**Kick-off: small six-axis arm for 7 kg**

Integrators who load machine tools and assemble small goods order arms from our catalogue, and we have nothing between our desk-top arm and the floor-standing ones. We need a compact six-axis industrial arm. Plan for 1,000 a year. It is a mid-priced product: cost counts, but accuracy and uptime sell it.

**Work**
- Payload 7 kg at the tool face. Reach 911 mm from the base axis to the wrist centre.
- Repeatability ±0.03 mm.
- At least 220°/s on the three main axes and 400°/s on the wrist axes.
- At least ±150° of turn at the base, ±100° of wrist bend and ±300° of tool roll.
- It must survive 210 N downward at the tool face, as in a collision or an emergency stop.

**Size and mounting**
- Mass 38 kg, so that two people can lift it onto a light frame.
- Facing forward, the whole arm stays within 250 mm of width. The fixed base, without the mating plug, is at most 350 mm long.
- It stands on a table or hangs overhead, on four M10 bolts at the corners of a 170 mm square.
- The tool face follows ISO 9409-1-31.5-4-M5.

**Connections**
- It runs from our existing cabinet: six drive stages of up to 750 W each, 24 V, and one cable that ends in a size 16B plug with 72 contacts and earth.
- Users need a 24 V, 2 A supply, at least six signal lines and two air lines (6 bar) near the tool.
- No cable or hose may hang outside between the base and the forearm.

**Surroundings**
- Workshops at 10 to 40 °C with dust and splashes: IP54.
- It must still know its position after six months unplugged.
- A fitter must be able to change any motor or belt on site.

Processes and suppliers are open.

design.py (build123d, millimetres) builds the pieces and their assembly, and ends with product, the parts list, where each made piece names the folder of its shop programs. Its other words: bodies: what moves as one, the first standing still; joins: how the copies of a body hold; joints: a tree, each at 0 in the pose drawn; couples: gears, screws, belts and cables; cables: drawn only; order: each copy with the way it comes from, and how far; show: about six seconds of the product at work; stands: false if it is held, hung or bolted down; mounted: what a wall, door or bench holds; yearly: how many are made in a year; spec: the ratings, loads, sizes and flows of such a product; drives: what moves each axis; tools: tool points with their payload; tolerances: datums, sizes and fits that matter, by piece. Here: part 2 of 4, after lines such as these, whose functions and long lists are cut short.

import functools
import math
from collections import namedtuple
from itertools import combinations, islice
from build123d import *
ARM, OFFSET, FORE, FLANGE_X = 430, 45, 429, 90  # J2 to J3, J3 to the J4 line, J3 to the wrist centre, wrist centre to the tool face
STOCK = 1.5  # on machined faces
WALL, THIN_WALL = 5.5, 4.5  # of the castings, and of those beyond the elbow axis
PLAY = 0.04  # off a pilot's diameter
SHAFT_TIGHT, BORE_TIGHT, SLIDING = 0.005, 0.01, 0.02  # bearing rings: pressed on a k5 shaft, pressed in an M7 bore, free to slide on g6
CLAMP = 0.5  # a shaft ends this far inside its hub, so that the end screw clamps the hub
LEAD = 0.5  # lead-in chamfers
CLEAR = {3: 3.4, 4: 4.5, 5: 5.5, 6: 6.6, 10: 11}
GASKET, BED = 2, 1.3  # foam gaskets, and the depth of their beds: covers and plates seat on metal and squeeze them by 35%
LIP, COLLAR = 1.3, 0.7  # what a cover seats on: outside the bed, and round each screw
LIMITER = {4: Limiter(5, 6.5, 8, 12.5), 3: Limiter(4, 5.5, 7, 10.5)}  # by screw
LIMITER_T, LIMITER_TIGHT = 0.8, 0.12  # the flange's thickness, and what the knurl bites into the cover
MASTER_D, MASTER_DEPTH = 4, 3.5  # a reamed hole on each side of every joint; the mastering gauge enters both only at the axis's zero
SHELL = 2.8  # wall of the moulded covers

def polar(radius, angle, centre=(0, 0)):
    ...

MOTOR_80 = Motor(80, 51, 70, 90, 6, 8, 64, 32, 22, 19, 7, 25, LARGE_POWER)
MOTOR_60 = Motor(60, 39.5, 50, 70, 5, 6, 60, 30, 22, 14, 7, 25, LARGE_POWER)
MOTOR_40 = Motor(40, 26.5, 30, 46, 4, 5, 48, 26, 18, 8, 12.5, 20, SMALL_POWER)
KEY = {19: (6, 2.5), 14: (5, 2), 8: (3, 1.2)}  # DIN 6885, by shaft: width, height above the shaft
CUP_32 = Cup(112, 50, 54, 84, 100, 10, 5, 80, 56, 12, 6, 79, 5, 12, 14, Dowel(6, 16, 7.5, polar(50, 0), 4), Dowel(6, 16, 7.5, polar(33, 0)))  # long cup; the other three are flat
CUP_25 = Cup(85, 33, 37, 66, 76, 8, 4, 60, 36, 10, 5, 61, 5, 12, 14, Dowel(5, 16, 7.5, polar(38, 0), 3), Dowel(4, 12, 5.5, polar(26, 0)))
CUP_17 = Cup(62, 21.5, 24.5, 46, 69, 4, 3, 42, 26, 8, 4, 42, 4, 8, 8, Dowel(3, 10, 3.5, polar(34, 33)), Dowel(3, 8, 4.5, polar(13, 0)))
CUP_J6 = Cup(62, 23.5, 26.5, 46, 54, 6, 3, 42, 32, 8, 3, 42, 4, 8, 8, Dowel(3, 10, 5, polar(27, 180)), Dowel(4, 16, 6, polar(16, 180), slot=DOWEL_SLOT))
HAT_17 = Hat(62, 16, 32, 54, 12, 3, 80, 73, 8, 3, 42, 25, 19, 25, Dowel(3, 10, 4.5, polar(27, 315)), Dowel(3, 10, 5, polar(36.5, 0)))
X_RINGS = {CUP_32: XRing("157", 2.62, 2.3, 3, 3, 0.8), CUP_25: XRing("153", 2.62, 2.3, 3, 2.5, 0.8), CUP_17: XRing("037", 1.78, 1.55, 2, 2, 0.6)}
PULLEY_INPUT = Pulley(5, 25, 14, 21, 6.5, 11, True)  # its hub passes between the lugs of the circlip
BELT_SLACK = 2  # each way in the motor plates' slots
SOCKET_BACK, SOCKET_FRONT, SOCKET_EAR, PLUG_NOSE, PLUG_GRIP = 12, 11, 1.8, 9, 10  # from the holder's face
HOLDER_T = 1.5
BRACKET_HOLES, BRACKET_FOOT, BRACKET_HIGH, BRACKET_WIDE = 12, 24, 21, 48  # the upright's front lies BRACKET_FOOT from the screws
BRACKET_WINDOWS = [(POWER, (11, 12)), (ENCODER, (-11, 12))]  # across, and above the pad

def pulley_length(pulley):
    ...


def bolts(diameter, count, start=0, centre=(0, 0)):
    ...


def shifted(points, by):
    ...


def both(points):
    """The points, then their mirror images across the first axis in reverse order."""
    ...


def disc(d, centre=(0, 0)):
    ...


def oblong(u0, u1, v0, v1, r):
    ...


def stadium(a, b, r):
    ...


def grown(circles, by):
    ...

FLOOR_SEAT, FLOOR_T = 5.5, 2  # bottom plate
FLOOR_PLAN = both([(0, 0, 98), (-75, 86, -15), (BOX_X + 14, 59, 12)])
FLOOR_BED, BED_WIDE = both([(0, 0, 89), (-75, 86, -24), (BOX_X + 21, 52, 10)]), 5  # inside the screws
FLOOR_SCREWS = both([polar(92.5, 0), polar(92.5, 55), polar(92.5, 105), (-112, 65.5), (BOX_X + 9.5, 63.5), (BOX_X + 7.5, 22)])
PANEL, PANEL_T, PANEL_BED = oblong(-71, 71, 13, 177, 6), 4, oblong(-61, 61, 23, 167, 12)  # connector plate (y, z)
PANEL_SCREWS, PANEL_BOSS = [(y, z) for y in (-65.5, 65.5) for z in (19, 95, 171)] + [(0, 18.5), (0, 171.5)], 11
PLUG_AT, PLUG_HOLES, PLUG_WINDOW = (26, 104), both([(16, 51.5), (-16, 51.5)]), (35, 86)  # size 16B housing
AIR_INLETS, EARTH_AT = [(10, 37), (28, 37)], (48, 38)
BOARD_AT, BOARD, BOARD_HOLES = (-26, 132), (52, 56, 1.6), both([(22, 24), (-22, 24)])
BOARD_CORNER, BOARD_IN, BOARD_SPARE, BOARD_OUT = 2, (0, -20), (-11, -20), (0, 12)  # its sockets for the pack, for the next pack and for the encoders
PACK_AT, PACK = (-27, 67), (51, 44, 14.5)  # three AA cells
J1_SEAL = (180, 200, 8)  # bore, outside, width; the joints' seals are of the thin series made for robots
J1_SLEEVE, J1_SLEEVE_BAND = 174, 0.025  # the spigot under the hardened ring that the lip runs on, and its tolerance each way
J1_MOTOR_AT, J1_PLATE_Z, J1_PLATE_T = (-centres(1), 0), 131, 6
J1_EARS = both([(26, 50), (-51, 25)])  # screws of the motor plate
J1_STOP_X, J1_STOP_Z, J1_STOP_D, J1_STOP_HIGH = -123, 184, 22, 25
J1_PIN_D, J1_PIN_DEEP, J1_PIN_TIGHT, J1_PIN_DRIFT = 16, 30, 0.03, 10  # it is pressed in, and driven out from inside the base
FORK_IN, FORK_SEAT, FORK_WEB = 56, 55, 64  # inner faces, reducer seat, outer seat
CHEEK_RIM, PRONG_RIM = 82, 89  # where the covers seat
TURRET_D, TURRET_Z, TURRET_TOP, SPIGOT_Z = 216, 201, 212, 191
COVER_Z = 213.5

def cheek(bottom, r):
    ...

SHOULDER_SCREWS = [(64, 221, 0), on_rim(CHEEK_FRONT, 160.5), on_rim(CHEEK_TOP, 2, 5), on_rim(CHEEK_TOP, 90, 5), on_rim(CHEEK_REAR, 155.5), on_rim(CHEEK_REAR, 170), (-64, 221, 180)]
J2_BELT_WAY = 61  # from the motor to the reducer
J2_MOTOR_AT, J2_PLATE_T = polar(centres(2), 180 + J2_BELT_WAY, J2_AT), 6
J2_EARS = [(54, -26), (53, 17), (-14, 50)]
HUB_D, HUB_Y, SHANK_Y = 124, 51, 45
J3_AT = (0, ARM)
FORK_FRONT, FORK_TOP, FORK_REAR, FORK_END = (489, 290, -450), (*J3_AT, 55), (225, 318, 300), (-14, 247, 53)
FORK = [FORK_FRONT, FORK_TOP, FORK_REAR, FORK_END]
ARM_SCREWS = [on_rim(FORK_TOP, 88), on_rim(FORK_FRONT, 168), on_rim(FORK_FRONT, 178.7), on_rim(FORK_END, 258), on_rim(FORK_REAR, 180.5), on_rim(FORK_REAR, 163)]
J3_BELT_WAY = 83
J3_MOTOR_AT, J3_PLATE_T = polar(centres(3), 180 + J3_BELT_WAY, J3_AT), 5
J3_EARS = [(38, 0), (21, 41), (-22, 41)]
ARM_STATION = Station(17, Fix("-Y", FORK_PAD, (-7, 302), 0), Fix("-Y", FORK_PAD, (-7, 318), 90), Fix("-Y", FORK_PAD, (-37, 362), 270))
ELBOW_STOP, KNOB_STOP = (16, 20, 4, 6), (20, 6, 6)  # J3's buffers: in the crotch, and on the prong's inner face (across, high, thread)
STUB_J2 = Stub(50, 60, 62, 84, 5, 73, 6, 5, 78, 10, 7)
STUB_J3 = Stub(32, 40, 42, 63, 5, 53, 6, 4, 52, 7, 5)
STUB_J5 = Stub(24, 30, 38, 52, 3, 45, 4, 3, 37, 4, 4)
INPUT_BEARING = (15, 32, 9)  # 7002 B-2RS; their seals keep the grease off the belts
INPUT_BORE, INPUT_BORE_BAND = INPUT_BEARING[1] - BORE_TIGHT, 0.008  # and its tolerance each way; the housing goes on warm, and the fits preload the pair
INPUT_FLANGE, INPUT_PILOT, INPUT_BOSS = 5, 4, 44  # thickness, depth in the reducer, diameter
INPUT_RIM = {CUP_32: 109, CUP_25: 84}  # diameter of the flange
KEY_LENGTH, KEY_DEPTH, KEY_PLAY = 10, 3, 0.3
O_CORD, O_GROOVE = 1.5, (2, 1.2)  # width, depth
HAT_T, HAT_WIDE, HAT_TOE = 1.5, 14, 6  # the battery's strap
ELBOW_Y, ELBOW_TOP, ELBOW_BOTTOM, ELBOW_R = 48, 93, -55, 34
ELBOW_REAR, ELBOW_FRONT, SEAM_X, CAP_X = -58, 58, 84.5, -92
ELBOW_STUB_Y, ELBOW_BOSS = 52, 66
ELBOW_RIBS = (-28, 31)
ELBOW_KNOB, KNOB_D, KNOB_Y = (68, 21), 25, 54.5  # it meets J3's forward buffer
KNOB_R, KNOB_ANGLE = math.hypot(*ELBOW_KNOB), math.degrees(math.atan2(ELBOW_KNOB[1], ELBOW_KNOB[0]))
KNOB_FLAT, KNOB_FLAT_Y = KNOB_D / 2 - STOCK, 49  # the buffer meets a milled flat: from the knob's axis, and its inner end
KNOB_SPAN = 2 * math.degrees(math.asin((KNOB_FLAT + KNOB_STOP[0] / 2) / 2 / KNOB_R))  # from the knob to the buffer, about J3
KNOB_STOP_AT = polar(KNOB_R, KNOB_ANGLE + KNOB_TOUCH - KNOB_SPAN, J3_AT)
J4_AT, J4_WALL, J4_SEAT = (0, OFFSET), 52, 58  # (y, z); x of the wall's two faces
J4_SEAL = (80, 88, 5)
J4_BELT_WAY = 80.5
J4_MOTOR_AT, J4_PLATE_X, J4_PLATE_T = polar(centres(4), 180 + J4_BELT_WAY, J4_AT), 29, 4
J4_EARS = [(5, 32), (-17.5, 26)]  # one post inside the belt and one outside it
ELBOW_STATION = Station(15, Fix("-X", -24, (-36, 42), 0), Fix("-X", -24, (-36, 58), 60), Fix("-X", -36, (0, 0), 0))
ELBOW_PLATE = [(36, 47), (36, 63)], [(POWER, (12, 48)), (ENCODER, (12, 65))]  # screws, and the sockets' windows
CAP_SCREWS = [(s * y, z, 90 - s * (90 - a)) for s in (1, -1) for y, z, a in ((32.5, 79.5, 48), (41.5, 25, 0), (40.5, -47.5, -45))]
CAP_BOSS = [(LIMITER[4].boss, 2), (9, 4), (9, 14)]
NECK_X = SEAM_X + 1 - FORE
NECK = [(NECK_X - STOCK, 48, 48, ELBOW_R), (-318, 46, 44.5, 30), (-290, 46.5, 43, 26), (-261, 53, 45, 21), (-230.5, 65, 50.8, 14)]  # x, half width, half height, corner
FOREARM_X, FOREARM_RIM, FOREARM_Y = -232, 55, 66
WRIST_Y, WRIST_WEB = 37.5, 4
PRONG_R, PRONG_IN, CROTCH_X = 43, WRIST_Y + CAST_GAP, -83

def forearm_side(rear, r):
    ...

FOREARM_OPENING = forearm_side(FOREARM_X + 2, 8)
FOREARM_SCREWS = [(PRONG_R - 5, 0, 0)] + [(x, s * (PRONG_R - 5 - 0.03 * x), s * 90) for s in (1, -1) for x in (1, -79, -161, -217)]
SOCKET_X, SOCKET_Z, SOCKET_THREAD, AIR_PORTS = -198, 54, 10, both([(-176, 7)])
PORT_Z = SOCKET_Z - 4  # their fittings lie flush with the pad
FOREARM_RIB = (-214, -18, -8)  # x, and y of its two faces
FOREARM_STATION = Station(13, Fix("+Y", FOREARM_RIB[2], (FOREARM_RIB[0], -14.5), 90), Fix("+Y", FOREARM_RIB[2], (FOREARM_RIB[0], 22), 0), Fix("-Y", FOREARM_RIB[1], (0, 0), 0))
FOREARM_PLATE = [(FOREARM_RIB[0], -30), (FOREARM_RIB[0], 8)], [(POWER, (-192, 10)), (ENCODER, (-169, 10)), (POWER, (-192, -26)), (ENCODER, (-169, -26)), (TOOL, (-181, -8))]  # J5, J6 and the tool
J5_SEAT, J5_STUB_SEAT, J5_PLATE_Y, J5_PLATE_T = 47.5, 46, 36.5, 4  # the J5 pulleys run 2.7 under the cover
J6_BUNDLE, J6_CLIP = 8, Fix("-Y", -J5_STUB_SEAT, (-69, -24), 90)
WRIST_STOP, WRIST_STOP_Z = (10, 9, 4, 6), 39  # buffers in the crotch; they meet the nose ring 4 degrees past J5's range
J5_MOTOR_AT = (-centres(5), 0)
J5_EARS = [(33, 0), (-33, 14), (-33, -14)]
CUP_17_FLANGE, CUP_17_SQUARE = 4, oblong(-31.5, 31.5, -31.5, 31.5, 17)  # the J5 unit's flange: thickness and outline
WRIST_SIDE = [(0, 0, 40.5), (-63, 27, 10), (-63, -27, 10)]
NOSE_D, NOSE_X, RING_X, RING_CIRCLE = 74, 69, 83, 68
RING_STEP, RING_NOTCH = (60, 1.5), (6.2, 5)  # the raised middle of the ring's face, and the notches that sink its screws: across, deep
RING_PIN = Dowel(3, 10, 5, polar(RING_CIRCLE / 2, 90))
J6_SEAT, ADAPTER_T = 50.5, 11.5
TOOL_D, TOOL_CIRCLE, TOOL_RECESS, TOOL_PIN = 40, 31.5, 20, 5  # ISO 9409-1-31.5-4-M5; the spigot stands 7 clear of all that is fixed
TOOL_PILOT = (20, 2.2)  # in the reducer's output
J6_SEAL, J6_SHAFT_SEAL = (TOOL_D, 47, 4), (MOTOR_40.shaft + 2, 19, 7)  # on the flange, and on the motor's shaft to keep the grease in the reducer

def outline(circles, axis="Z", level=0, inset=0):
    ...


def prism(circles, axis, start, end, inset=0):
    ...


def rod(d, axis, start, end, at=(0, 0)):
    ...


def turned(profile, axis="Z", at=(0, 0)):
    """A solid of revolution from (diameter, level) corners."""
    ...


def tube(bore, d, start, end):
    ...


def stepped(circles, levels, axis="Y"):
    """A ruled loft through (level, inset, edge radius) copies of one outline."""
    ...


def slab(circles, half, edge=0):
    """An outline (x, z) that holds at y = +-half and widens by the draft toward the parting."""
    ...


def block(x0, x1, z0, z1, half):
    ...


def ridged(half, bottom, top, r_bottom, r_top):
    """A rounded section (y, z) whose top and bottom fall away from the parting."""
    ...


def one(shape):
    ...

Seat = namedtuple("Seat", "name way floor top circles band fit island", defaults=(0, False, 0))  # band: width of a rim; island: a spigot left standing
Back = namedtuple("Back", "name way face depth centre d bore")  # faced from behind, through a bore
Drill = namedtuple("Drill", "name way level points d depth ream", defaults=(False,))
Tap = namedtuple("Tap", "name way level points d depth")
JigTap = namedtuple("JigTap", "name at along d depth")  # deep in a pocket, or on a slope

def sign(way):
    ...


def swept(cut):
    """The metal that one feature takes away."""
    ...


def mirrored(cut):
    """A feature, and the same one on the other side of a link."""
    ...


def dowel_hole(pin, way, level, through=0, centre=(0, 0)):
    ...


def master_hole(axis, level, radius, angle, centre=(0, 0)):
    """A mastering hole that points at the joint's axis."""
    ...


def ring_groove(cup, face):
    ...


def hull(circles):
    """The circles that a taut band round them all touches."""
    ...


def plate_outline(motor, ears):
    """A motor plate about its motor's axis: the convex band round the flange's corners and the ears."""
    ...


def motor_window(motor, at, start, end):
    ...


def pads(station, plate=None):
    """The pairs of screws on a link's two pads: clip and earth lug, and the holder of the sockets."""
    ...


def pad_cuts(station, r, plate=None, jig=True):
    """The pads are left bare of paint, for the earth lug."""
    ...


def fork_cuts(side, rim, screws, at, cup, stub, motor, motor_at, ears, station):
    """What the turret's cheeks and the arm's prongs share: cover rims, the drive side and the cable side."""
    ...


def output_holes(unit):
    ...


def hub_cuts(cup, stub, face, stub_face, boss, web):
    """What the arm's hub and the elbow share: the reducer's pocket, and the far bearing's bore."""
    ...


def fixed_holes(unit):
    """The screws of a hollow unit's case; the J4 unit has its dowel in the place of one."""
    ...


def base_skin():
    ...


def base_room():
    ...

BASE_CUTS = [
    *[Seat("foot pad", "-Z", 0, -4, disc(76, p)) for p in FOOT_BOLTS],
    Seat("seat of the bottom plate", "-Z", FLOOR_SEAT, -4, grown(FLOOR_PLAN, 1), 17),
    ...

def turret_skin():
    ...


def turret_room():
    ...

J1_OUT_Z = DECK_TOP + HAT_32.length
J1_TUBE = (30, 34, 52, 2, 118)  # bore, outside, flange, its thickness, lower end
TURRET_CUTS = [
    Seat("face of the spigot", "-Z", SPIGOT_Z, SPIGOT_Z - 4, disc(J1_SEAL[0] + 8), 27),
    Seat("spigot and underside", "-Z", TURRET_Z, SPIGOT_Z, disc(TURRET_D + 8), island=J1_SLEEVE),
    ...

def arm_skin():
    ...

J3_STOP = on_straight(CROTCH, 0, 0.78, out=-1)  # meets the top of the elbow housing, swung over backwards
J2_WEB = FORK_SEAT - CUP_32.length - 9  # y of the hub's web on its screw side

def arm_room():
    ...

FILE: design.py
ARM_CUTS = [
    *fork_cuts(grown(FORK, 3), PRONG_RIM, ARM_SCREWS, J3_AT, CUP_25, STUB_J3, MOTOR_60, J3_MOTOR_AT, J3_EARS, ARM_STATION),
    *hub_cuts(CUP_32, STUB_J2, HUB_Y, HUB_Y, HUB_D, J2_WEB),
    JigTap("stop", J3_STOP[0], tuple(-Vector(J3_STOP[1])), 4, 7),
    Seat("seat of the stop's screw", "-Y", -FORK_WEB, -FORK_WEB - 4, disc(13, KNOB_STOP_AT)),
    Drill("stop", "-Y", -FORK_WEB, [KNOB_STOP_AT], CLEAR[KNOB_STOP[2]], FORK_WEB - FORK_IN + 1),
    master_hole("Y", -HUB_Y + 5, HUB_D / 2 + 0.1, 0),
    master_hole("Y", -FORK_IN - 5, FORK_TOP[2] + 0.6, KNOB_ANGLE, J3_AT),
]

# ---------------------------------------------------------------- Elbow housing
ELBOW_SECTION = ridged(ELBOW_Y, ELBOW_BOTTOM, ELBOW_TOP, 10, ELBOW_R)
SEAM_SECTION = ridged(ELBOW_Y, 2 * OFFSET - ELBOW_TOP, ELBOW_TOP, ELBOW_R, ELBOW_R)
ELBOW_INSIDE = [(ELBOW_Y - 10, ELBOW_BOTTOM + 10, 10), (ELBOW_Y - ELBOW_R, ELBOW_TOP - ELBOW_R, ELBOW_R), (ELBOW_R - ELBOW_Y, ELBOW_TOP - ELBOW_R, ELBOW_R), (10 - ELBOW_Y, ELBOW_BOTTOM + 10, 10)]
J3_WEB = 12
J4_FIXED = shifted(fixed_holes(HAT_17), J4_AT)
J4_DRIVER_WAY = (27, 39)  # through the wall of the J3 reducer's pocket, to the J4 screw behind it
SEAM_CORNER = (ELBOW_Y - ELBOW_R) * math.sqrt(2) + ELBOW_R


@functools.cache
def elbow_skin():
    with BuildPart() as skin:
        add(prism(ELBOW_SECTION, "X", ELBOW_REAR - STOCK, SEAM_X) & slab(oblong(-100, ELBOW_FRONT, ELBOW_BOTTOM - 1.5, 120, 9), ELBOW_Y + 2))
        add(prism(SEAM_SECTION, "X", ELBOW_FRONT - 20, SEAM_X + STOCK))
        add(stepped(disc(CUP_25.d + 14), [(ELBOW_Y - 8, -0.5, 0), (ELBOW_Y + STOCK, 0, 0)]))
        add(stepped(disc(ELBOW_BOSS), [(2 - ELBOW_Y, -1, 0), (-ELBOW_STUB_Y - STOCK, 0, 0)]))
        add(stepped(disc(KNOB_D, ELBOW_KNOB), [(-34, -0.8, 0), (-KNOB_Y - STOCK, 0, 2)]))
        add([stepped(stadium((x, -15), (x, 15), 6), [(ELBOW_TOP - 2.5, -3, 0), (ELBOW_TOP + 4.5, 0, 1)], "Z") & block(-100, 100, 0, ELBOW_TOP + 3.5, 24) for x in ELBOW_RIBS])
    return one(skin.part)


@functools.cache
def elbow_room():
    out, ears = FORK_SEAT - CUP_25.length, shifted(J4_EARS, J4_MOTOR_AT)
    boss = [(d, ELBOW_REAR + depth) for d, depth in [(0, -20), (LIMITER[4].boss, -20), *CAP_BOSS, (0, CAP_BOSS[-1][1])]]
    with BuildPart() as room:
        add(prism(ELBOW_INSIDE, "X", ELBOW_REAR - 10, J4_WALL + 0.5, THIN_WALL))
        add(turned([(0, J3_WEB - STOCK), (70, J3_WEB - STOCK), (CUP_25.d + 11, out + 1), (CUP_25.d + 11, ELBOW_Y), (0, ELBOW_Y)], "Y"), mode=Mode.SUBTRACT)  # the J3 reducer's cup
        add(rod(STUB_J3.outer + 10, "Y", STUB_J3.seal + STUB_J3.width - ELBOW_STUB_Y + 2, -ELBOW_Y), mode=Mode.SUBTRACT)  # the bearing's boss
        add(rod(HAT_17.d + 4, "X", J4_WALL - STOCK, J4_SEAT, J4_AT), mode=Mode.SUBTRACT)
        add([rod(11, "X", J4_PLATE_X - STOCK, J4_SEAT, p) for p in ears], mode=Mode.SUBTRACT)  # posts of the J4 motor plate
        for fix, (a, b) in pads(ELBOW_STATION, ELBOW_PLATE):  # the harness's pads, and their webs to the wall
            add(prism(stadium(a, b, 5), "X", fix.level - STOCK, fix.level + 9), mode=Mode.SUBTRACT)
            add(prism(oblong(*sorted((a[0], math.copysign(ELBOW_Y, a[0]))), a[1] - 4, b[1] + 4, 1), "X", fix.level + 2, fix.level + 8), mode=Mode.SUBTRACT)
        add(rod(10, "X", -42, 42, J4_DRIVER_WAY))
        add([turned(boss, "X", p[:2]) for p in CAP_SCREWS], mode=Mode.SUBTRACT)
        add(turned([(0, out + STOCK), (CUP_25.out_d - 3, out + STOCK), (CUP_25.out_d - 3, out + 4.5), (CUP_25.d - 2, out + 4.5), (CUP_25.d - 2, ELBOW_Y + 12), (0, ELBOW_Y + 12)], "Y"))
        add(rod(STUB_J3.outer - 8, "Y", -ELBOW_STUB_Y - 12, -20))
        add(turned([(0, 40), (42, 40), (42, J4_SEAT + STOCK), (HAT_17.d - 3, J4_SEAT + STOCK), (HAT_17.d - 3, J4_SEAT + 5.5), (HAT_17.out_d - 1, J4_SEAT + 5.5), (HAT_17.out_d - 1, SEAM_X + 12), (0, SEAM_X + 12)], "X", J4_AT))
    return room.part


def beside_knob(r):
    """The outline of the cut that leaves the knob's flat."""
    toward = KNOB_ANGLE - 90 - KNOB_SPAN / 2
    return stadium(*[polar(s * r, toward + 90, polar(KNOB_FLAT + r, toward, ELBOW_KNOB)) for s in (-1, 1)], r)


ELBOW_CUTS = [
    *hub_cuts(CUP_25, STUB_J3, ELBOW_Y, ELBOW_STUB_Y, ELBOW_BOSS, J3_WEB),
    Seat("front face", "+X", SEAM_X, SEAM_X + 4, shifted(oblong(-51, 51, -51, 51, ELBOW_R), J4_AT), 22),
    Seat("seal bore", "+X", SEAM_X - J4_SEAL[2], SEAM_X, disc(J4_SEAL[1], J4_AT), 5, True),
    Seat("room of the output flange", "+X", J4_SEAT + 4, SEAM_X, disc(HAT_17.out_d + 2, J4_AT), 13),
    Seat("reducer seat", "+X", J4_SEAT, J4_SEAT + 4, disc(HAT_17.d, J4_AT), 13, True),
    Back("screw seats", "+X", J4_WALL, 3, J4_AT, HAT_17.d, 42),
    Drill("reducer screws", "+X", J4_SEAT, J4_FIXED, CLEAR[3], 7),
    dowel_hole(HAT_17.case_pin, "+X", J4_SEAT, J4_SEAT - J4_WALL, J4_AT),
    Seat("face of the knob", "-Y", -KNOB_Y, -KNOB_Y - 4, disc(KNOB_D + 4, ELBOW_KNOB)),
    Seat("flat of the knob", "-Y", -KNOB_FLAT_Y, -KNOB_Y, beside_knob(8)),
    Drill("mastering hole", "-Y", -KNOB_Y, [ELBOW_KNOB], MASTER_D, MASTER_DEPTH + 0.5, True),
    master_hole("X", SEAM_X - 9, SEAM_CORNER, 45, J4_AT),
    *pad_cuts(ELBOW_STATION, 6.5, ELBOW_PLATE),
    Seat("cap rim", "-X", ELBOW_REAR, ELBOW_REAR - 4, grown(ELBOW_INSIDE, 3), 17),
    *[Seat("seat of the motor plate", "-X", J4_PLATE_X, J4_PLATE_X - 3, disc(13, p)) for p in shifted(J4_EARS, J4_MOTOR_AT)],
    Tap("cap screws", "-X", ELBOW_REAR, CAP_SCREWS, 4, 9.5),
    *[JigTap("motor plate", (J4_PLATE_X, *p), (1, 0, 0), 4, 10) for p in shifted(J4_EARS, J4_MOTOR_AT)],
]

# ---------------------------------------------------------------- Forearm
J4_OUT_X = J4_SEAT + HAT_17.length - FORE
J4_OUT = output_holes(HAT_17)
J4_TUBE = (16.8, 18.4, 36, 1.95, 22)  # bore, outside, flange, its thickness, rear end; the six leads and two hoses fill 48% of it
J4_TUBE_SEAT, J4_TUBE_BAND = 2, 0.025  # depth of the flange's seat, and the tolerance of both each way: the reducer bears on the forearm, never on the flange
# An acetal bush on each end of the tube covers its rim, and gives the harness a bell mouth to turn in.
BUSH_BORE, BUSH_D, BUSH_SOCKET, BUSH_BELL, BUSH_TIGHT = 16.2, 26, 10, 4, 0.08  # BUSH_BELL: the mouth's radius
J5_CASE = bolts(CUP_17.case_circle, CUP_17.case_count, 45)
J5_MASTER = 65


@functools.cache
def forearm_skin():
    pad = stadium((SOCKET_X, 0), (SOCKET_X + 22, 0), 16)
    with BuildPart() as skin:
        add(Solid.make_loft([outline(ridged(half, -high, high, r, r), "X", x) for x, half, high, r in NECK]))
        add(slab(forearm_side(FOREARM_X - 2, 1), FOREARM_RIM + STOCK))
        add(stepped(pad, [(44, -3, 0), (SOCKET_Z + 3, 0, 0)], "Z") & block(-300, 0, 0, SOCKET_Z + STOCK, 22))
        add(prism(oblong(CROTCH_X, 80, -PRONG_IN, PRONG_IN, 12), "Z", -70, 70), mode=Mode.SUBTRACT)
    return one(skin.part)


@functools.cache
def forearm_room():
    rim = FOREARM_RIM + STOCK + 1
    neck = [(J4_OUT_X + 12, 36, 36, 30), (-312, 40.5, 39.5, 23), (-288, 41.5, 38.5, 20), (-261, 48, 40.5, 15), (FOREARM_X - 6, 55, 44, 9)]
    with BuildPart() as room:
        add(prism(FOREARM_OPENING, "Y", -rim, rim, THIN_WALL))
        add(prism(oblong(CROTCH_X - 5, 80, -J5_STUB_SEAT - STOCK, J5_SEAT + STOCK, 14), "Z", -70, 70), mode=Mode.SUBTRACT)  # webs of the fork
        add(prism(oblong(J5_MOTOR_AT[0] - 42, CROTCH_X, J5_PLATE_Y - 6, J5_PLATE_Y + STOCK, 2), "Z", -70, 70), mode=Mode.SUBTRACT)  # web of the motor plate
        add([rod(LIMITER[3].boss, "Y", s * (FOREARM_RIM - 14), s * 70, p[:2]) for p in FOREARM_SCREWS for s in (1, -1)], mode=Mode.SUBTRACT)
        add(Solid.make_loft([outline(oblong(-half, half, -high, high, r), "X", x) for x, half, high, r in neck]))
        add(prism(oblong(-48, 48, -42, 42, 10), "X", FOREARM_X - 8, FOREARM_X + 12))
        add(turned([(0, NECK_X - 12), (HAT_17.out_d - 3, NECK_X - 12), (HAT_17.out_d - 3, J4_OUT_X - STOCK), (BUSH_D + 5, J4_OUT_X - STOCK), (BUSH_D + 5, J4_OUT_X + 6), (54, J4_OUT_X + 7), (58, J4_OUT_X + 14), (0, J4_OUT_X + 14)], "X"))
        add(prism(stadium((FOREARM_RIB[0], -60), (FOREARM_RIB[0], 60), 4.5), "Y", FOREARM_RIB[1] + 2, FOREARM_RIB[2] - 2), mode=Mode.SUBTRACT)  # the harness's rib, and its pads
        add([prism(stadium(a, b, 5), "Y", fix.level + sign(fix.way) * STOCK, sum(FOREARM_RIB[1:]) / 2) for fix, (a, b) in pads(FOREARM_STATION, FOREARM_PLATE)], mode=Mode.SUBTRACT)
        add([rod(11, "X", CROTCH_X - 12, CROTCH_X, (0, s * WRIST_STOP_Z)) for s in (1, -1)], mode=Mode.SUBTRACT)  # bosses of the buffers
        add(motor_window(MOTOR_40, J5_MOTOR_AT, J5_PLATE_Y - 8, J5_PLATE_Y + 4).rotate(Axis((J5_MOTOR_AT[0], 0, 0), (0, 1, 0)), 90))
        add([rod(CUP_17.d - 2 * STOCK, "Y", 30, J5_SEAT + 3), rod(STUB_J5.pilot - 2 * STOCK, "Y", -30, -J5_STUB_SEAT - 3)])
    return room.part

FOREARM_CUTS = [
    *mirrored(Seat("cover rim", "+Y", FOREARM_RIM, FOREARM_Y + 2, [(0, 0, PRONG_R + 4), (FOREARM_X + 7, 54, 7), (FOREARM_X + 7, -54, 7)], 24)),
    Seat("reducer seat", "+Y", J5_SEAT, FOREARM_RIM, oblong(-33, 33, -33, 33, 20), 12),
    Seat("reducer bore", "+Y", PRONG_IN - 1, J5_SEAT, disc(CUP_17.d), 5, True),
    Seat("seat of the motor plate", "+Y", J5_PLATE_Y, J5_PLATE_Y + 4, shifted(grown(plate_outline(MOTOR_40, J5_EARS), 2.5), J5_MOTOR_AT), 24),
    Tap("reducer screws", "+Y", J5_SEAT, J5_CASE, 3, 10),
    dowel_hole(CUP_17.case_pin, "+Y", J5_SEAT, J5_SEAT - PRONG_IN),
    Tap("motor plate", "+Y", J5_PLATE_Y, shifted(J5_EARS, J5_MOTOR_AT), 4, 8),
    Seat("seat of the stub", "-Y", -J5_STUB_SEAT, -FOREARM_RIM, disc(STUB_J5.flange + 2), 12),
    Seat("stub bore", "-Y", 1 - PRONG_IN, -J5_STUB_SEAT, disc(STUB_J5.pilot), 5, True),
    Tap("stub", "-Y", -J5_STUB_SEAT, bolts(STUB_J5.circle, STUB_J5.count, 45), 3, 8),
    *pad_cuts(FOREARM_STATION, 8, FOREARM_PLATE),
    Seat("seat of the clip", "-Y", J6_CLIP.level, J6_CLIP.level - 4, stadium(J6_CLIP.at, polar(12, J6_CLIP.toward, J6_CLIP.at), 8)),
    Tap("clip", "-Y", J6_CLIP.level, [J6_CLIP.at], 4, 8),
    *[JigTap("stop", (CROTCH_X, 0, s * WRIST_STOP_Z), (-1, 0, 0), 4, 7.5) for s in (1, -1)],
    master_hole("X", NECK_X + 7, SEAM_CORNER - 0.6, 45),
    master_hole("Y", -PRONG_IN - 4, PRONG_R + 0.3, J5_MASTER),
    *mirrored(Tap("cover screws", "+Y", FOREARM_RIM, FOREARM_SCREWS, 3, 7)),
    Seat("rear face", "-X", NECK_X, NECK_X - 4, oblong(-51, 51, -51, 51, ELBOW_R), 23),
    Seat("reducer seat", "-X", J4_OUT_X, NECK_X, disc(HAT_17.out_d), 31, True),
    Seat("seat of the cable tube", "-X", J4_OUT_X + J4_TUBE_SEAT, J4_OUT_X, disc(J4_TUBE[2]), 6, True),
    Tap("reducer screws", "-X", J4_OUT_X, J4_OUT, 3, 10),
    dowel_hole(HAT_17.out_pin, "-X", J4_OUT_X),
    Seat("socket pad", "+Z", SOCKET_Z, SOCKET_Z + 4, stadium((SOCKET_X, 0), (SOCKET_X + 22, 0), 19)),
    Tap("signal socket", "+Z", SOCKET_Z, [(SOCKET_X, 0)], 16, SOCKET_THREAD + 4),
    *[Seat("air port", "+Z", PORT_Z, SOCKET_Z, disc(10, p)) for p in AIR_PORTS],
    Tap("air ports", "+Z", PORT_Z, AIR_PORTS, 5, 9),
]

# ---------------------------------------------------------------- Wrist body
J5_OUT_Y = J5_SEAT + CUP_17_FLANGE - CUP_17.length
J5_OUT = output_holes(CUP_17)
RING_SCREWS = bolts(RING_CIRCLE, 6)
J6_FLOOR = J6_SEAT - ADAPTER_T - 4


@functools.cache
def wrist_skin():
    with BuildPart() as skin:
        add(slab(WRIST_SIDE, WRIST_Y - 2.5, 5))
        add(rod(NOSE_D, "X", 0, NOSE_X + STOCK))
        add([stepped(disc(70), [(s * 32, -0.5, 0), (s * (WRIST_Y + STOCK), 0, 0)]) for s in (1, -1)])
    return one(skin.part)


@functools.cache
def wrist_room():
    web = J5_OUT_Y - WRIST_WEB - STOCK
    with BuildPart() as room:
        add(stepped(WRIST_SIDE, [(-26.5, 4, 3), (web, 4, 3)]))
        add(prism(oblong(-24, web, -27, 27, 8), "X", 0, J6_FLOOR + 3))
        add(prism(oblong(-28, 0, -12, 12, 3), "X", -58, J6_FLOOR + 2))  # way of the motor's glands
        add(rod(CUP_J6.d - 2 * STOCK, "X", J6_FLOOR + STOCK, NOSE_X + 12))
        add(rod(STUB_J5.outer - 6, "Y", -WRIST_Y - 12, -20))
        add(turned([(0, J5_OUT_Y + STOCK), (CUP_17.out_d - 3, J5_OUT_Y + STOCK), (CUP_17.out_d - 3, J5_OUT_Y + 4), (CUP_17.d - 2, J5_OUT_Y + 4), (CUP_17.d - 2, WRIST_Y + 12), (0, WRIST_Y + 12)], "Y"))
    return room.part


WRIST_CUTS = [
    *mirrored(Seat("hub face", "+Y", WRIST_Y, WRIST_Y + 4, disc(74), 23)),
    Seat("reducer pocket", "+Y", J5_OUT_Y + 2.5, WRIST_Y, disc(CUP_17.d + X_RINGS[CUP_17].gap), 14, True),
    ring_groove(CUP_17, WRIST_Y),
    Seat("output pilot", "+Y", J5_OUT_Y, J5_OUT_Y + 2.5, disc(CUP_17.out_d), 21, True),
    Drill("output screws", "+Y", J5_OUT_Y, J5_OUT, CLEAR[4], 7),
    dowel_hole(CUP_17.out_pin, "+Y", J5_OUT_Y, WRIST_WEB + STOCK),
    Seat("screw seats", "-Y", J5_OUT_Y - WRIST_WEB, -WRIST_Y, disc(STUB_J5.outer - 2.5), 18),
    Seat("bearing bore", "-Y", STUB_J5.seal + STUB_J5.width - WRIST_Y, -WRIST_Y, disc(STUB_J5.outer - BORE_TIGHT), 4, True),
    Seat("nose face", "+X", NOSE_X, NOSE_X + 4, disc(NOSE_D + 4), 15),
    Seat("bore of the J6 unit", "+X", J6_FLOOR, NOSE_X, disc(CUP_J6.d), 6, True),
    Tap("nose ring", "+X", NOSE_X, RING_SCREWS, 3, 8),
    dowel_hole(RING_PIN, "+X", NOSE_X),
    master_hole("Y", -28.5, WRIST_SIDE[0][2] + 0.1, J5_MASTER),
]


def machined(skin, room, cuts):
    with BuildPart() as casting:
        add(skin)
        add(room.solids(), mode=Mode.SUBTRACT)
        add([solid for cut in cuts if isinstance(cut, (Seat, Back)) for solid in swept(cut)], mode=Mode.SUBTRACT)
        add([solid for cut in cuts if not isinstance(cut, (Seat, Back)) for solid in swept(cut)], mode=Mode.SUBTRACT)
    return casting.part


def make_base():
    return machined(base_skin(), base_room(), BASE_CUTS)


def make_turret():
    return machined(turret_skin(), turret_room(), TURRET_CUTS)


def make_upper_arm():
    return machined(arm_skin(), arm_room(), ARM_CUTS)


def make_elbow_housing():
    return machined(elbow_skin(), elbow_room(), ELBOW_CUTS)


def make_forearm():
    return machined(forearm_skin(), forearm_room(), FOREARM_CUTS)


def make_wrist_body():
    return machined(wrist_skin(), wrist_room(), WRIST_CUTS)


# ================================================================ Moulded covers: an outside with notches for the screws, and a room with their bosses and the gasket's bed
SHOULDER_CROWN = [(89, 0.2, 7), (102, 23, 28)]  # y, inset, edge radius
ARM_CROWN = [(96, 0.25, 4), (108, 27, 5)]
FOREARM_CROWN = [(58.5, 0.15, 3.5), (FOREARM_Y, 9, 5)]
CAP_ROWS = [(ELBOW_REAR, 0, 0, 0), (-68, 0.7, 3, 0.7), (-77, 2, 12, 2), (-86, 4.5, 27, 4.5), (CAP_X, 8, 41, 8)]  # x, then what the sides, the top and the bottom draw in
LUG_T = 4  # under the flange of a cover screw's sleeve


def crown(side, rim, levels, wall):
    """A cover's outside, or with a wall its inside, which runs past the rim."""
    knee = [(y - wall * 0.55, inset + wall, max(r - wall, 1)) for y, inset, r in levels[:-1]]
    y, inset, r = levels[-1]
    return stepped(side, [(rim - bool(wall), wall, 0), *knee, (y - wall, inset + wall * (0.3 if knee else 1), max(r - wall, 1))])


def end_wall(x0, z0, rim, wall):
    return stepped(oblong(x0 + wall, 400, z0 + wall, 800, 2), [(rim - 2, 0, 0), (rim + 38, 1.2, 0)])


def shoulder_shell(wall=0):
    return one(crown(cheek(150, 30), CHEEK_RIM, SHOULDER_CROWN, wall) & end_wall(-400, COVER_Z, CHEEK_RIM, wall))


def arm_shell(wall=0):
    return crown(FORK, PRONG_RIM, ARM_CROWN, wall)


def forearm_shell(wall=0):
    return one(crown(forearm_side(FOREARM_X - 30, 12), FOREARM_RIM, FOREARM_CROWN, wall) & end_wall(FOREARM_X + 0.5, -400, FOREARM_RIM, wall))


def cap_shell(wall=0):
    sections = []
    for k, (x, side, top, bottom) in enumerate(CAP_ROWS):
        half, high, low = ELBOW_Y - side - wall, ELBOW_TOP - top - wall * (1 - 0.1 * k), ELBOW_BOTTOM + bottom + wall * (1 - 0.04 * k)
        r, foot = ELBOW_R - wall, 10 - wall
        circles = [(half - foot, low + foot, foot), (half - r, high - r, r), (r - half, high - r, r), (foot - half, low + foot, foot)]
        sections.append(outline(circles, "X", x + (wall * k / (len(CAP_ROWS) - 1) if k else bool(wall))))
    return Solid.make_loft(sections)


Cover = namedtuple("Cover", "shell way rim screws size edge opening")  # way: the side that it faces, and the mould's pull; opening: that of the casting
SHOULDER_COVER = Cover(shoulder_shell, "+Y", CHEEK_RIM, SHOULDER_SCREWS, 4, cheek(COVER_Z, 8), grown(cheek(COVER_Z, 8), -WALL))
ARM_COVER = Cover(arm_shell, "+Y", PRONG_RIM, ARM_SCREWS, 4, FORK, grown(FORK, -WALL))
FOREARM_COVER = Cover(forearm_shell, "+Y", FOREARM_RIM, FOREARM_SCREWS, 3, forearm_side(FOREARM_X + 0.5, 3), grown(FOREARM_OPENING, -THIN_WALL))
ELBOW_CAP = Cover(cap_shell, "-X", ELBOW_REAR, CAP_SCREWS, 4, ELBOW_INSIDE, grown(ELBOW_INSIDE, -THIN_WALL))


def notches(cover, wall=0):
    """The open pockets for the screws' heads, or with a wall the bosses round them."""
    s = sign(cover.way)
    start = cover.rim if wall else cover.rim + s * LUG_T
    return [stepped(stadium((u, v), polar(16, way, (u, v)), LIMITER[cover.size].flange / 2 + 0.3 + wall), [(start, 0, 0), (start + s * 40, -0.9, 0)], cover.way[1]) for u, v, way in cover.screws]


def collars(cover, more=0):
    """Outlines of the pads round the screws. They run out to the lip, so the gasket passes inside every hole."""
    return [stadium((u, v), polar(16, way, (u, v)), LIMITER[cover.size].d / 2 + COLLAR + more) for u, v, way in cover.screws]


def cover_outside(cover):
    s = sign(cover.way)
    with BuildPart() as outside:
        add(cover.shell())
        add(notches(cover), mode=Mode.SUBTRACT)
        add([rod(LIMITER[cover.size].d - LIMITER_TIGHT, cover.way[1], cover.rim - s, cover.rim + s * (LUG_T + 1), p[:2]) for p in cover.screws], mode=Mode.SUBTRACT)
    return one(outside.part)


def cover_room(cover):
    axis, s = cover.way[1], sign(cover.way)
    with BuildPart() as bed:
        add(prism(cover.edge, axis, cover.rim - 2 * s, cover.rim + s * BED, LIP))
        add([prism(collar, axis, cover.rim - 3 * s, cover.rim + s * LUG_T) for collar in collars(cover)], mode=Mode.SUBTRACT)
    with BuildPart() as room:
        add(cover.shell(SHELL))
        add(notches(cover, 2.2), mode=Mode.SUBTRACT)
        add(one(bed.part))
    return one(room.part)


def moulded(cover, right=False):
    with BuildPart() as shell:
        add(cover_outside(cover))
        add(cover_room(cover), mode=Mode.SUBTRACT)
        if right:
            mirror(about=Plane.XZ, mode=Mode.REPLACE)
    return shell.part


def make_left_shoulder_cover():
    return moulded(SHOULDER_COVER)


def make_right_shoulder_cover():
    return moulded(SHOULDER_COVER, right=True)


def make_left_arm_cover():
    return moulded(ARM_COVER)


def make_right_arm_cover():
    return moulded(ARM_COVER, right=True)


def make_forearm_cover():
    return moulded(FOREARM_COVER)


def make_elbow_cap():
    return moulded(ELBOW_CAP)


# ================================================================ Gaskets and sheet
def flat(circles, inset=0):
    return Face(outline(circles, inset=inset))


def sharp_corners(sketch):
    ends = [(edge @ t, edge % t) for edge in sketch.edges() for t in (0, 1)]
    meeting = [(vertex, [along for at, along in ends if (at - Vector(vertex)).length < 1e-4]) for vertex in sketch.vertices()]
    return [vertex for vertex, (a, b) in meeting if a.cross(b).length > 0.1]


def cover_gasket(cover):
    with BuildSketch() as opening:
        add(flat(cover.opening))
        add([flat(collar[:1]) for collar in collars(cover, 2.6)], mode=Mode.SUBTRACT)
        fillet(sharp_corners(opening), 0.6)
    with BuildPart() as piece:
        with BuildSketch():
            add(flat(cover.edge, LIP + 0.1))
            add([flat(collar) for collar in collars(cover, 0.1)], mode=Mode.SUBTRACT)
            add(opening.sketch, mode=Mode.SUBTRACT)
        extrude(amount=GASKET)
    return one(piece.part)


def plate_gasket(bed):
    with BuildPart() as piece:
        with BuildSketch():
            add(flat(bed, 0.2))
            add(flat(bed, BED_WIDE), mode=Mode.SUBTRACT)
        extrude(amount=GASKET)
    return piece.part


def make_shoulder_gasket():
    return cover_gasket(SHOULDER_COVER)


def make_arm_gasket():
    return cover_gasket(ARM_COVER)


def make_forearm_gasket():
    return cover_gasket(FOREARM_COVER)


def make_cap_gasket():
    return cover_gasket(ELBOW_CAP)


def make_panel_gasket():
    return plate_gasket(PANEL_BED)


def make_floor_gasket():
    return plate_gasket(FLOOR_BED)


# cut: outlines that the laser cuts out; cuts: what is machined afterwards
Plate = namedtuple("Plate", "circles thickness cut cuts")


def motor_holes(motor):
    return bolts(motor.circle, 4, 45)


def motor_plate(motor, ears, thickness, way):
    screw = 4 if motor is MOTOR_40 else 5
    slots = [stadium(polar(-BELT_SLACK, way, p), polar(BELT_SLACK, way, p), CLEAR[screw] / 2) for p in ears]
    return Plate(plate_outline(motor, ears), thickness, [disc(motor.pilot - 1), *slots],
                 [Seat("motor pilot", "+Z", -0.5, thickness, disc(motor.pilot), 1, True), Tap("motor screws", "+Z", thickness, motor_holes(motor), motor.screw, thickness + 2)])


MOTOR_PLATES = {
    1: motor_plate(MOTOR_80, J1_EARS, J1_PLATE_T, 0),
    2: motor_plate(MOTOR_80, J2_EARS, J2_PLATE_T, J2_BELT_WAY),
    3: motor_plate(MOTOR_60, J3_EARS, J3_PLATE_T, J3_BELT_WAY),
    4: motor_plate(MOTOR_40, [(-u, v) for u, v in J4_EARS], J4_PLATE_T, 180 - J4_BELT_WAY),
    5: motor_plate(MOTOR_40, J5_EARS, J5_PLATE_T, 0),
}
STRAP_FOOT, STRAP_PINCH = PACK[1] / 2 + 9, 0.5  # the feet stand off the plate, so that the screws draw the strap onto the pack
STRAP = (PACK[1], PACK[2] - STRAP_PINCH)
STRAP_SCREWS = shifted(both([(0, STRAP_FOOT)]), PACK_AT)
BOTTOM_PLATE = Plate(FLOOR_PLAN, FLOOR_T, [disc(CLEAR[4], p) for p in FLOOR_SCREWS], [])
CONNECTOR_PLATE = Plate(
    PANEL, PANEL_T,
    [*[disc(CLEAR[4], p) for p in PANEL_SCREWS], shifted(oblong(-PLUG_WINDOW[0] / 2, PLUG_WINDOW[0] / 2, -PLUG_WINDOW[1] / 2, PLUG_WINDOW[1] / 2, 2), PLUG_AT)],
    [Drill("standoffs", "+Z", PANEL_T, shifted(BOARD_HOLES, BOARD_AT), 4.2, PANEL_T + 1),
     Drill("earth stud", "+Z", PANEL_T, [EARTH_AT], 5, PANEL_T + 1),
     Tap("connector and strap", "+Z", PANEL_T, shifted(PLUG_HOLES, PLUG_AT) + STRAP_SCREWS, 4, PANEL_T + 2),
     Tap("air inlets", "+Z", PANEL_T, AIR_INLETS, 5, PANEL_T + 2)])


def plate(spec):
    with BuildPart() as piece:
        with BuildSketch():
            add(flat(spec.circles))
            add([flat(circles) for circles in spec.cut], mode=Mode.SUBTRACT)
        extrude(amount=spec.thickness)
        for cut in spec.cuts:
            add(swept(cut), mode=Mode.SUBTRACT)
    return piece.part


def make_j1_motor_plate():
    return plate(MOTOR_PLATES[1])


def make_j2_motor_plate():
    return plate(MOTOR_PLATES[2])


def make_j3_motor_plate():
    return plate(MOTOR_PLATES[3])


def make_j4_motor_plate():
    return plate(MOTOR_PLATES[4])


def make_j5_motor_plate():
    return plate(MOTOR_PLATES[5])


def make_bottom_plate():
    return plate(BOTTOM_PLATE)


def make_connector_plate():
    return plate(CONNECTOR_PLATE)


def window(connector, at):
    half = connector.wide / 2 + SOCKET_EAR + 0.1, connector.high / 2 + 0.1
    return shifted(oblong(-half[0], half[0], -half[1], half[1], 0.2), at)


def plug_plate(screws, windows):
    corners = [(u, v, 3.5) for spec in windows for u, v, _ in window(*spec)]
    return Plate(hull(corners + [(*p, 5) for p in screws]), HOLDER_T, [*[disc(CLEAR[4], p) for p in screws], *[window(*spec) for spec in windows]], [])


ELBOW_PLUG_PLATE = plug_plate(*ELBOW_PLATE)
FOREARM_PLUG_PLATE = plug_plate(*FOREARM_PLATE)


def make_elbow_plug_plate():
    return plate(ELBOW_PLUG_PLATE)


def make_forearm_plug_plate():
    return plate(FOREARM_PLUG_PLATE)


def make_plug_bracket():
    t = HOLDER_T
    with BuildPart() as piece:
        with BuildSketch(Plane.XZ) as section:
            Polygon((-HAT_TOE, 0), (BRACKET_FOOT, 0), (BRACKET_FOOT, BRACKET_HIGH), (BRACKET_FOOT - t, BRACKET_HIGH), (BRACKET_FOOT - t, t), (-HAT_TOE, t), align=None)
            for x, z, r in ((BRACKET_FOOT, 0, 2 * t), (BRACKET_FOOT - t, t, t)):
                fillet([v for v in section.vertices() if abs(v.X - x) + abs(v.Y - z) < 1e-6], r)
        extrude(amount=BRACKET_WIDE / 2, both=True)
        with Locations((0, BRACKET_HOLES, t), (0, -BRACKET_HOLES, t)):
            Hole(CLEAR[4] / 2, t)
        add([prism(window(*spec), "X", BRACKET_FOOT - t, BRACKET_FOOT) for spec in BRACKET_WINDOWS], mode=Mode.SUBTRACT)
    return piece.part


def hat(inner, high, foot):
    """A strip bent over a pack, with a hole in each foot."""
    t, half = HAT_T, inner / 2
    with BuildPart() as piece:
        with BuildSketch(Plane.XZ) as section:
            Polygon(*[(y, x) for x, y in both([(0, foot + HAT_TOE), (0, half), (high, half)])], *[(y, x) for x, y in both([(t, -foot - HAT_TOE), (t, -half - t), (high + t, -half - t)])], align=None)
            for x, z, r in ((half, 0, 2 * t), (half + t, t, t), (half, high, t), (half + t, high + t, 2 * t)):
                fillet([v for v in section.vertices() if abs(abs(v.X) - x) + abs(v.Y - z) < 1e-6], r)
        extrude(amount=HAT_WIDE / 2, both=True)
        with Locations((foot, 0, t), (-foot, 0, t)):
            Hole(CLEAR[4] / 2, t)
    return piece.part


def make_battery_strap():
    return hat(*STRAP, STRAP_FOOT)


def make_battery_board():
    with BuildPart() as board:
        with BuildSketch():
            RectangleRounded(*BOARD[:2], BOARD_CORNER)
            with Locations(*BOARD_HOLES):
                Circle(1.6, mode=Mode.SUBTRACT)
        extrude(amount=BOARD[2])
    return board.part


# ================================================================ Turned pieces
# outside, inside: (diameter, z) corners with z rising; grooves: (diameter, from, to); cuts: what is milled or drilled afterwards; bell: radius of the bore's upper mouth
Round = namedtuple("Round", "outside inside grooves cuts bell", defaults=((), (), 0))


def stepped_shaft(*steps, lead=LEAD):
    """Outside corners from (diameter, from, to) steps, with a chamfer at each end."""
    corners = [(d, z) for d, z0, z1 in steps for z in (z0, z1)]
    (d0, z0), (d1, z1) = corners[0], corners[-1]
    return [(d0 - 2 * lead, z0), (d0, z0 + lead), *corners[1:-1], (d1, z1 - lead), (d1 - 2 * lead, z1)]


def stepped_bore(*steps, lead=LEAD):
    corners = [(d, z) for d, z0, z1 in steps for z in (z0, z1)]
    (d0, z0), (d1, z1) = corners[0], corners[-1]
    return [(d0 + 2 * lead, z0), (d0, z0 + lead), *corners[1:-1], (d1, z1 - lead), (d1 + 2 * lead, z1)]


def o_groove(d, z):
    return d - 2 * O_GROOVE[1], z - O_GROOVE[0] / 2, z + O_GROOVE[0] / 2


WEB_T = FORK_WEB - FORK_SEAT
INPUT_LIP = INPUT_PILOT - 2  # z of the bearings' inner end, in the reducer's frame
INPUT_END = INPUT_LIP - 2 * INPUT_BEARING[2]
CIRCLIP = (33.7, 1.2, 1.3)  # DIN 472 for 32: groove, ring, groove width


def input_housing(cup):
    flange, back = INPUT_RIM[cup], -WEB_T - INPUT_FLANGE
    return Round(stepped_shaft((INPUT_BOSS, INPUT_END - 3, back), (flange, back, -WEB_T), (cup.mouth - PLAY, -WEB_T, INPUT_PILOT)),
                 stepped_bore((INPUT_BORE, INPUT_END - 3, INPUT_LIP), (28, INPUT_LIP, INPUT_PILOT)),
                 [o_groove(cup.mouth, INPUT_PILOT / 2), (CIRCLIP[0], INPUT_END - CIRCLIP[2], INPUT_END)],
                 [Drill("reducer screws", "-Z", back, bolts(cup.case_circle, cup.case_count, 180 / cup.case_count), CLEAR[cup.case_screw], INPUT_FLANGE + 1)])


SHAFT_D, SHAFT_FROM, SHAFT_TO = CUP_32.shaft, INPUT_END - pulley_length(PULLEY_INPUT) + CLAMP, CUP_32.wave_z + CUP_32.wave_t - CLAMP
KEY_Z = (SHAFT_FROM + 7, SHAFT_TO - 5.7)
INPUT_SHAFT = Round(
    stepped_shaft((SHAFT_D - 0.02, SHAFT_FROM, INPUT_END + 0.3), (INPUT_BEARING[0] + SHAFT_TIGHT, INPUT_END + 0.3, INPUT_LIP), (19, INPUT_LIP, CUP_32.wave_z), (SHAFT_D - 0.02, CUP_32.wave_z, SHAFT_TO)), [], (),
    [*[Seat("keyseat", "+X", SHAFT_D / 2 - KEY_DEPTH, SHAFT_D / 2, stadium((0, z - 2.5), (0, z + 2.5), KEY[SHAFT_D][0] / 2)) for z in KEY_Z],
     JigTap("end screw", (0, 0, SHAFT_FROM), (0, 0, 1), 5, 10), JigTap("end screw", (0, 0, SHAFT_TO), (0, 0, -1), 5, 10)])


def stub(spec, seat, inner_face, hub_face):
    """z = 0 bears on the link's web, and the nose runs toward +z."""
    nose = seat - hub_face + spec.seal + spec.width
    return Round(stepped_shaft((spec.flange, -spec.flange_t, 0), (spec.pilot - PLAY, 0, seat - inner_face), (spec.seat - SLIDING, seat - inner_face, nose), lead=0.8),
                 stepped_bore((spec.bore, -spec.flange_t, nose), lead=1.2), (),
                 [Drill("flange screws", "-Z", -spec.flange_t, bolts(spec.circle, spec.count, 45 * (spec.count == 4)), CLEAR[spec.screw], spec.flange_t + 1)])


STUBS = {2: stub(STUB_J2, FORK_WEB, FORK_IN, HUB_Y), 3: stub(STUB_J3, FORK_WEB, FORK_IN, ELBOW_STUB_Y), 5: stub(STUB_J5, J5_STUB_SEAT, PRONG_IN, WRIST_Y)}


def cable_tube(bore, d, flange, t, length, nose=0):
    """nose: what stands beyond the flange, for a bush."""
    lead, steps = (d - bore) / 8, [(d, -length, 0), (flange - PLAY, 0, t)] + [(d, t, t + nose)] * bool(nose)
    return Round(stepped_shaft(*steps, lead=lead), stepped_bore((bore, -length, t + nose), lead=1.5 * lead))


def seal_sleeve(stock=0):
    """With stock: as it is turned, before it is hardened and ground."""
    high = TURRET_Z - SPIGOT_Z
    return Round(stepped_shaft((J1_SEAL[0] + 2 * stock, 0, high), lead=1 + stock), stepped_bore((J1_SLEEVE - 0.09 - 2 * stock, 0, high), lead=LEAD + stock))


CABLE_TUBES = {1: cable_tube(*J1_TUBE[:4], J1_OUT_Z - J1_TUBE[4]), 4: cable_tube(*J4_TUBE[:4], J4_SEAT + HAT_17.length - J4_TUBE[4], BUSH_SOCKET + 1)}
# The bush's shoulder, z = 0, bears on the tube's end.
BUSH_END = BUSH_BELL + 1
CABLE_BUSH = Round(stepped_shaft((BUSH_D, -BUSH_SOCKET, BUSH_END), lead=0.4), stepped_bore((J4_TUBE[1] - BUSH_TIGHT, -BUSH_SOCKET, 0), (BUSH_BORE, 0, BUSH_END))[:-2] + [(BUSH_BORE, BUSH_END)], bell=BUSH_BELL)
STOP_PIN = Round(stepped_shaft((J1_PIN_D + J1_PIN_TIGHT, -J1_PIN_DEEP, J1_STOP_HIGH), lead=1), [])

# The J6 pieces stand in the J6 reducer's frame
J6_CASE = bolts(CUP_J6.case_circle, CUP_J6.case_count, 30)
J6_OUT = output_holes(CUP_J6)
RING_FROM, RING_TO, TOOL_TO = NOSE_X - J6_SEAT, RING_X - J6_SEAT, FLANGE_X - J6_SEAT
J6_O_RING, J6_CASE_RINGS = 1.6, (RING_FROM - 4, RING_FROM + 2.5)  # on the adapter's pilot, and on the case to each side of the nose's joint
J6_SHOULDER, J6_SEAL_Z, SHAFT_SEAL_Z = MOTOR_40.shoulder - ADAPTER_T, RING_TO - 1 - J6_SEAL[2], -J6_SHAFT_SEAL[2]
ADAPTER = Round(stepped_shaft((CUP_J6.d - 1, -ADAPTER_T, 0), (CUP_J6.mouth - PLAY, 0, 3.6), lead=0.3),
                stepped_bore((MOTOR_40.pilot, -ADAPTER_T, 3 - ADAPTER_T), (14, 3 - ADAPTER_T, SHAFT_SEAL_Z), (J6_SHAFT_SEAL[1], SHAFT_SEAL_Z, 3.6), lead=0.3), [o_groove(CUP_J6.mouth, J6_O_RING)],
                [Tap("motor screws", "-Z", -ADAPTER_T, motor_holes(MOTOR_40), 4, 8.1), Drill("reducer screws", "-Z", -ADAPTER_T, J6_CASE, CLEAR[3], ADAPTER_T + 0.5)])
RING_HEADS = RING_TO - RING_NOTCH[1]

NOSE_RING = Round(stepped_shaft((NOSE_D, RING_FROM, RING_TO - RING_STEP[1]), (RING_STEP[0], RING_TO - RING_STEP[1], RING_TO)),
                  stepped_bore((CUP_J6.d, RING_FROM, CUP_J6.case), (J6_SEAL[1], CUP_J6.case, J6_SEAL_Z + J6_SEAL[2]), (TOOL_D + 1, J6_SEAL_Z + J6_SEAL[2], RING_TO), lead=0.4), (),
                  [*[Seat("notch", "+Z", RING_HEADS, RING_TO, stadium(p, (1.2 * p[0], 1.2 * p[1]), RING_NOTCH[0] / 2)) for p in RING_SCREWS],
                   Drill("ring screws", "-Z", RING_FROM, RING_SCREWS, CLEAR[3], RING_HEADS - RING_FROM + 0.5),
                   Drill("mastering hole", "+Z", RING_TO, [(CUP_J6.case_circle / 2, 0)], MASTER_D, MASTER_DEPTH + 0.5, True),  # in line with the tool's pin hole
                   Tap("reducer screws", "-Z", CUP_J6.case, J6_CASE, 3, 5.8), dowel_hole(CUP_J6.case_pin, "-Z", CUP_J6.case), dowel_hole(RING_PIN, "-Z", RING_FROM)])
TOOL_HEAD = (5.8, 3.4)  # the counterbores
TOOL_FLANGE = Round(stepped_shaft((TOOL_PILOT[0] - SLIDING, CUP_J6.length - TOOL_PILOT[1], CUP_J6.length), (TOOL_D - 0.02, CUP_J6.length, TOOL_TO)),
                    stepped_bore((12, CUP_J6.length - TOOL_PILOT[1], TOOL_TO - 6), (TOOL_RECESS, TOOL_TO - 6, TOOL_TO), lead=0.3), (),
                    [Drill("output screws", "+Z", TOOL_TO, J6_OUT, CLEAR[3], TOOL_TO - CUP_J6.length + 1),
                     *[Seat("counterbore", "+Z", TOOL_TO - TOOL_HEAD[1], TOOL_TO, disc(TOOL_HEAD[0], p)) for p in J6_OUT],
                     dowel_hole(CUP_J6.out_pin, "+Z", TOOL_TO, TOOL_TO - CUP_J6.length),
                     Drill("tool pin", "+Z", TOOL_TO, [(TOOL_CIRCLE / 2, 0)], TOOL_PIN, 6.5, True),
                     Tap("tool screws", "+Z", TOOL_TO, bolts(TOOL_CIRCLE, 4, 45), 5, 9)])


def keyway(shaft, start, end, play=KEY_PLAY):
    width, high = KEY[shaft]
    return Solid.make_box(shaft / 2 + high + play, width, end - start, Plane((0, -width / 2, start)))


def lathed(spec):
    with BuildPart() as piece:
        with BuildSketch(Plane.XZ) as section:
            ends = [(0, spec.outside[0][1]), (0, spec.outside[-1][1])]
            Polygon(*[(d / 2, z) for d, z in spec.outside + (spec.inside or ends)[::-1]], align=None)
            if spec.bell:
                fillet(section.vertices().group_by(Axis.Y)[-1].sort_by(Axis.X)[0], spec.bell)
        revolve(axis=Axis.Z)
        for d, z0, z1 in spec.grooves:
            add(tube(d, d + 6, z0, z1) if d > spec.inside[1][0] + 3 else rod(d, "Z", z0, z1), mode=Mode.SUBTRACT)
        for cut in spec.cuts:
            add(swept(cut), mode=Mode.SUBTRACT)
    return piece.part


def make_j1_stop():
    return lathed(STOP_PIN)


def make_j1_seal_sleeve():
    return lathed(seal_sleeve())


def make_j2_input_housing():
    return lathed(input_housing(CUP_32))


def make_j3_input_housing():
    return lathed(input_housing(CUP_25))


def make_input_shaft():
    return lathed(INPUT_SHAFT)


def make_j2_stub():
    return lathed(STUBS[2])


def make_j3_stub():
    return lathed(STUBS[3])


def make_j5_stub():
    return lathed(STUBS[5])


def make_j1_cable_tube():
    return lathed(CABLE_TUBES[1])


def make_j4_cable_tube():
    return lathed(CABLE_TUBES[4])


def make_j4_cable_bush():
    return lathed(CABLE_BUSH)


def make_j6_adapter():
    return lathed(ADAPTER)


def make_nose_ring():
    return lathed(NOSE_RING)


def make_tool_flange():
    return lathed(TOOL_FLANGE)


# ================================================================ Bought parts, to their catalogue sizes
HEAD = {3: (5.5, 2.5), 4: (7, 3), 5: (8.5, 4), 6: (10, 5)}  # ISO 4762: head, key
BUTTON = {3: (5.7, 1.65, 2), 4: (7.6, 2.2, 2.5), 5: (9.5, 2.75, 3), 6: (10.5, 3.3, 4)}  # ISO 7380: head, its height, key


def screw(d, length, head, key, depth):
    tip = 0.12 * d
    with BuildPart() as piece:
        add(turned([(0, -length), (d - 2 * tip, -length), (d, tip - length), (d, 0), *head, (0, head[-1][1])]))
        with BuildSketch(Plane.XY.offset(head[-1][1])):
            RegularPolygon(key / 2, 6, major_radius=False)
        extrude(amount=-depth, mode=Mode.SUBTRACT)
    return piece.part


def make_cap_screw(d, length):
    head, key = HEAD[d]
    return screw(d, length, [(head, 0), (head, 0.9 * d), (head - 0.18 * d, d)], key, 0.55 * d)


def make_button_screw(d, length):
    head, high, key = BUTTON[d]
    return screw(d, length, [(head, 0), (head, 0.15 * high), (0.91 * head, 0.4 * high), (1.25 * key, high)], key, 0.6 * high)


def make_set_screw(d, length):
    return screw(d, length, [(d - 0.01, 0)], d / 2, 0.39 * length)


def revolved(corners):
    with BuildPart() as piece:
        with BuildSketch(Plane.XZ):
            Polygon(*[(d / 2, z) for d, z in corners], align=None)
        revolve(axis=Axis.Z)
    return piece.part


def make_clinch_stud(d, length):
    return revolved([(0, 0), (d, 0), (d, length - 0.12 * d), (0.76 * d, length), (0, length)])


def make_lock_nut():
    d, flats, steel, high = 5, 8, 4.7, 6.2  # ISO 7040 M5
    with BuildPart() as nut:
        with BuildSketch():
            RegularPolygon(flats / 2, 6, major_radius=False)
        extrude(amount=steel)
        add(turned([(0, steel), (0.94 * flats, steel), (0.8 * flats, high), (0, high)]))
        add(rod(d, "Z", 0, high), mode=Mode.SUBTRACT)
    return nut.part


def make_ring(bore, d, thickness):
    with BuildPart() as ring:
        with BuildSketch():
            Circle(d / 2)
            Circle(bore / 2, mode=Mode.SUBTRACT)
        extrude(amount=thickness)
    return ring.part


def make_limiter(bore, d, flange, _):
    return revolved([(bore, 0), (d, 0), (d, LUG_T), (flange, LUG_T), (flange, LUG_T + LIMITER_T), (bore, LUG_T + LIMITER_T)])


def make_o_ring(bore):
    with BuildPart() as ring:
        Torus((bore + O_CORD) / 2, O_CORD / 2)
    return ring.part


def make_lip_seal(bore, d, width):
    s = min(3, (d - bore) / 3)
    return revolved([(d + 0.1, 0), (d + 0.1, width), (d - s, width), (d - s, 0.35 * width), (bore + s, 0.35 * width), (bore + 0.8 * s, 0.85 * width), (bore - 0.3 * s, 0.7 * width), (bore + 0.4, 0)])


def make_x_ring(cup):
    """Where it lies in its groove, but drawn before the squeeze of an eighth."""
    ring = X_RINGS[cup]
    lobe, half = ring.cord / 5, ring.cord / 2
    middle = (cup.d + ring.deep) / 2
    with BuildPart() as piece:
        with BuildSketch(Plane.XZ):
            with Locations((middle, 0)):
                Rectangle(ring.cord - 2 * lobe, ring.cord - 2 * lobe)
                with GridLocations(2 * (half - lobe), 2 * (half - lobe), 2, 2):
                    Circle(lobe)
        revolve(axis=Axis.Z)
    return piece.part
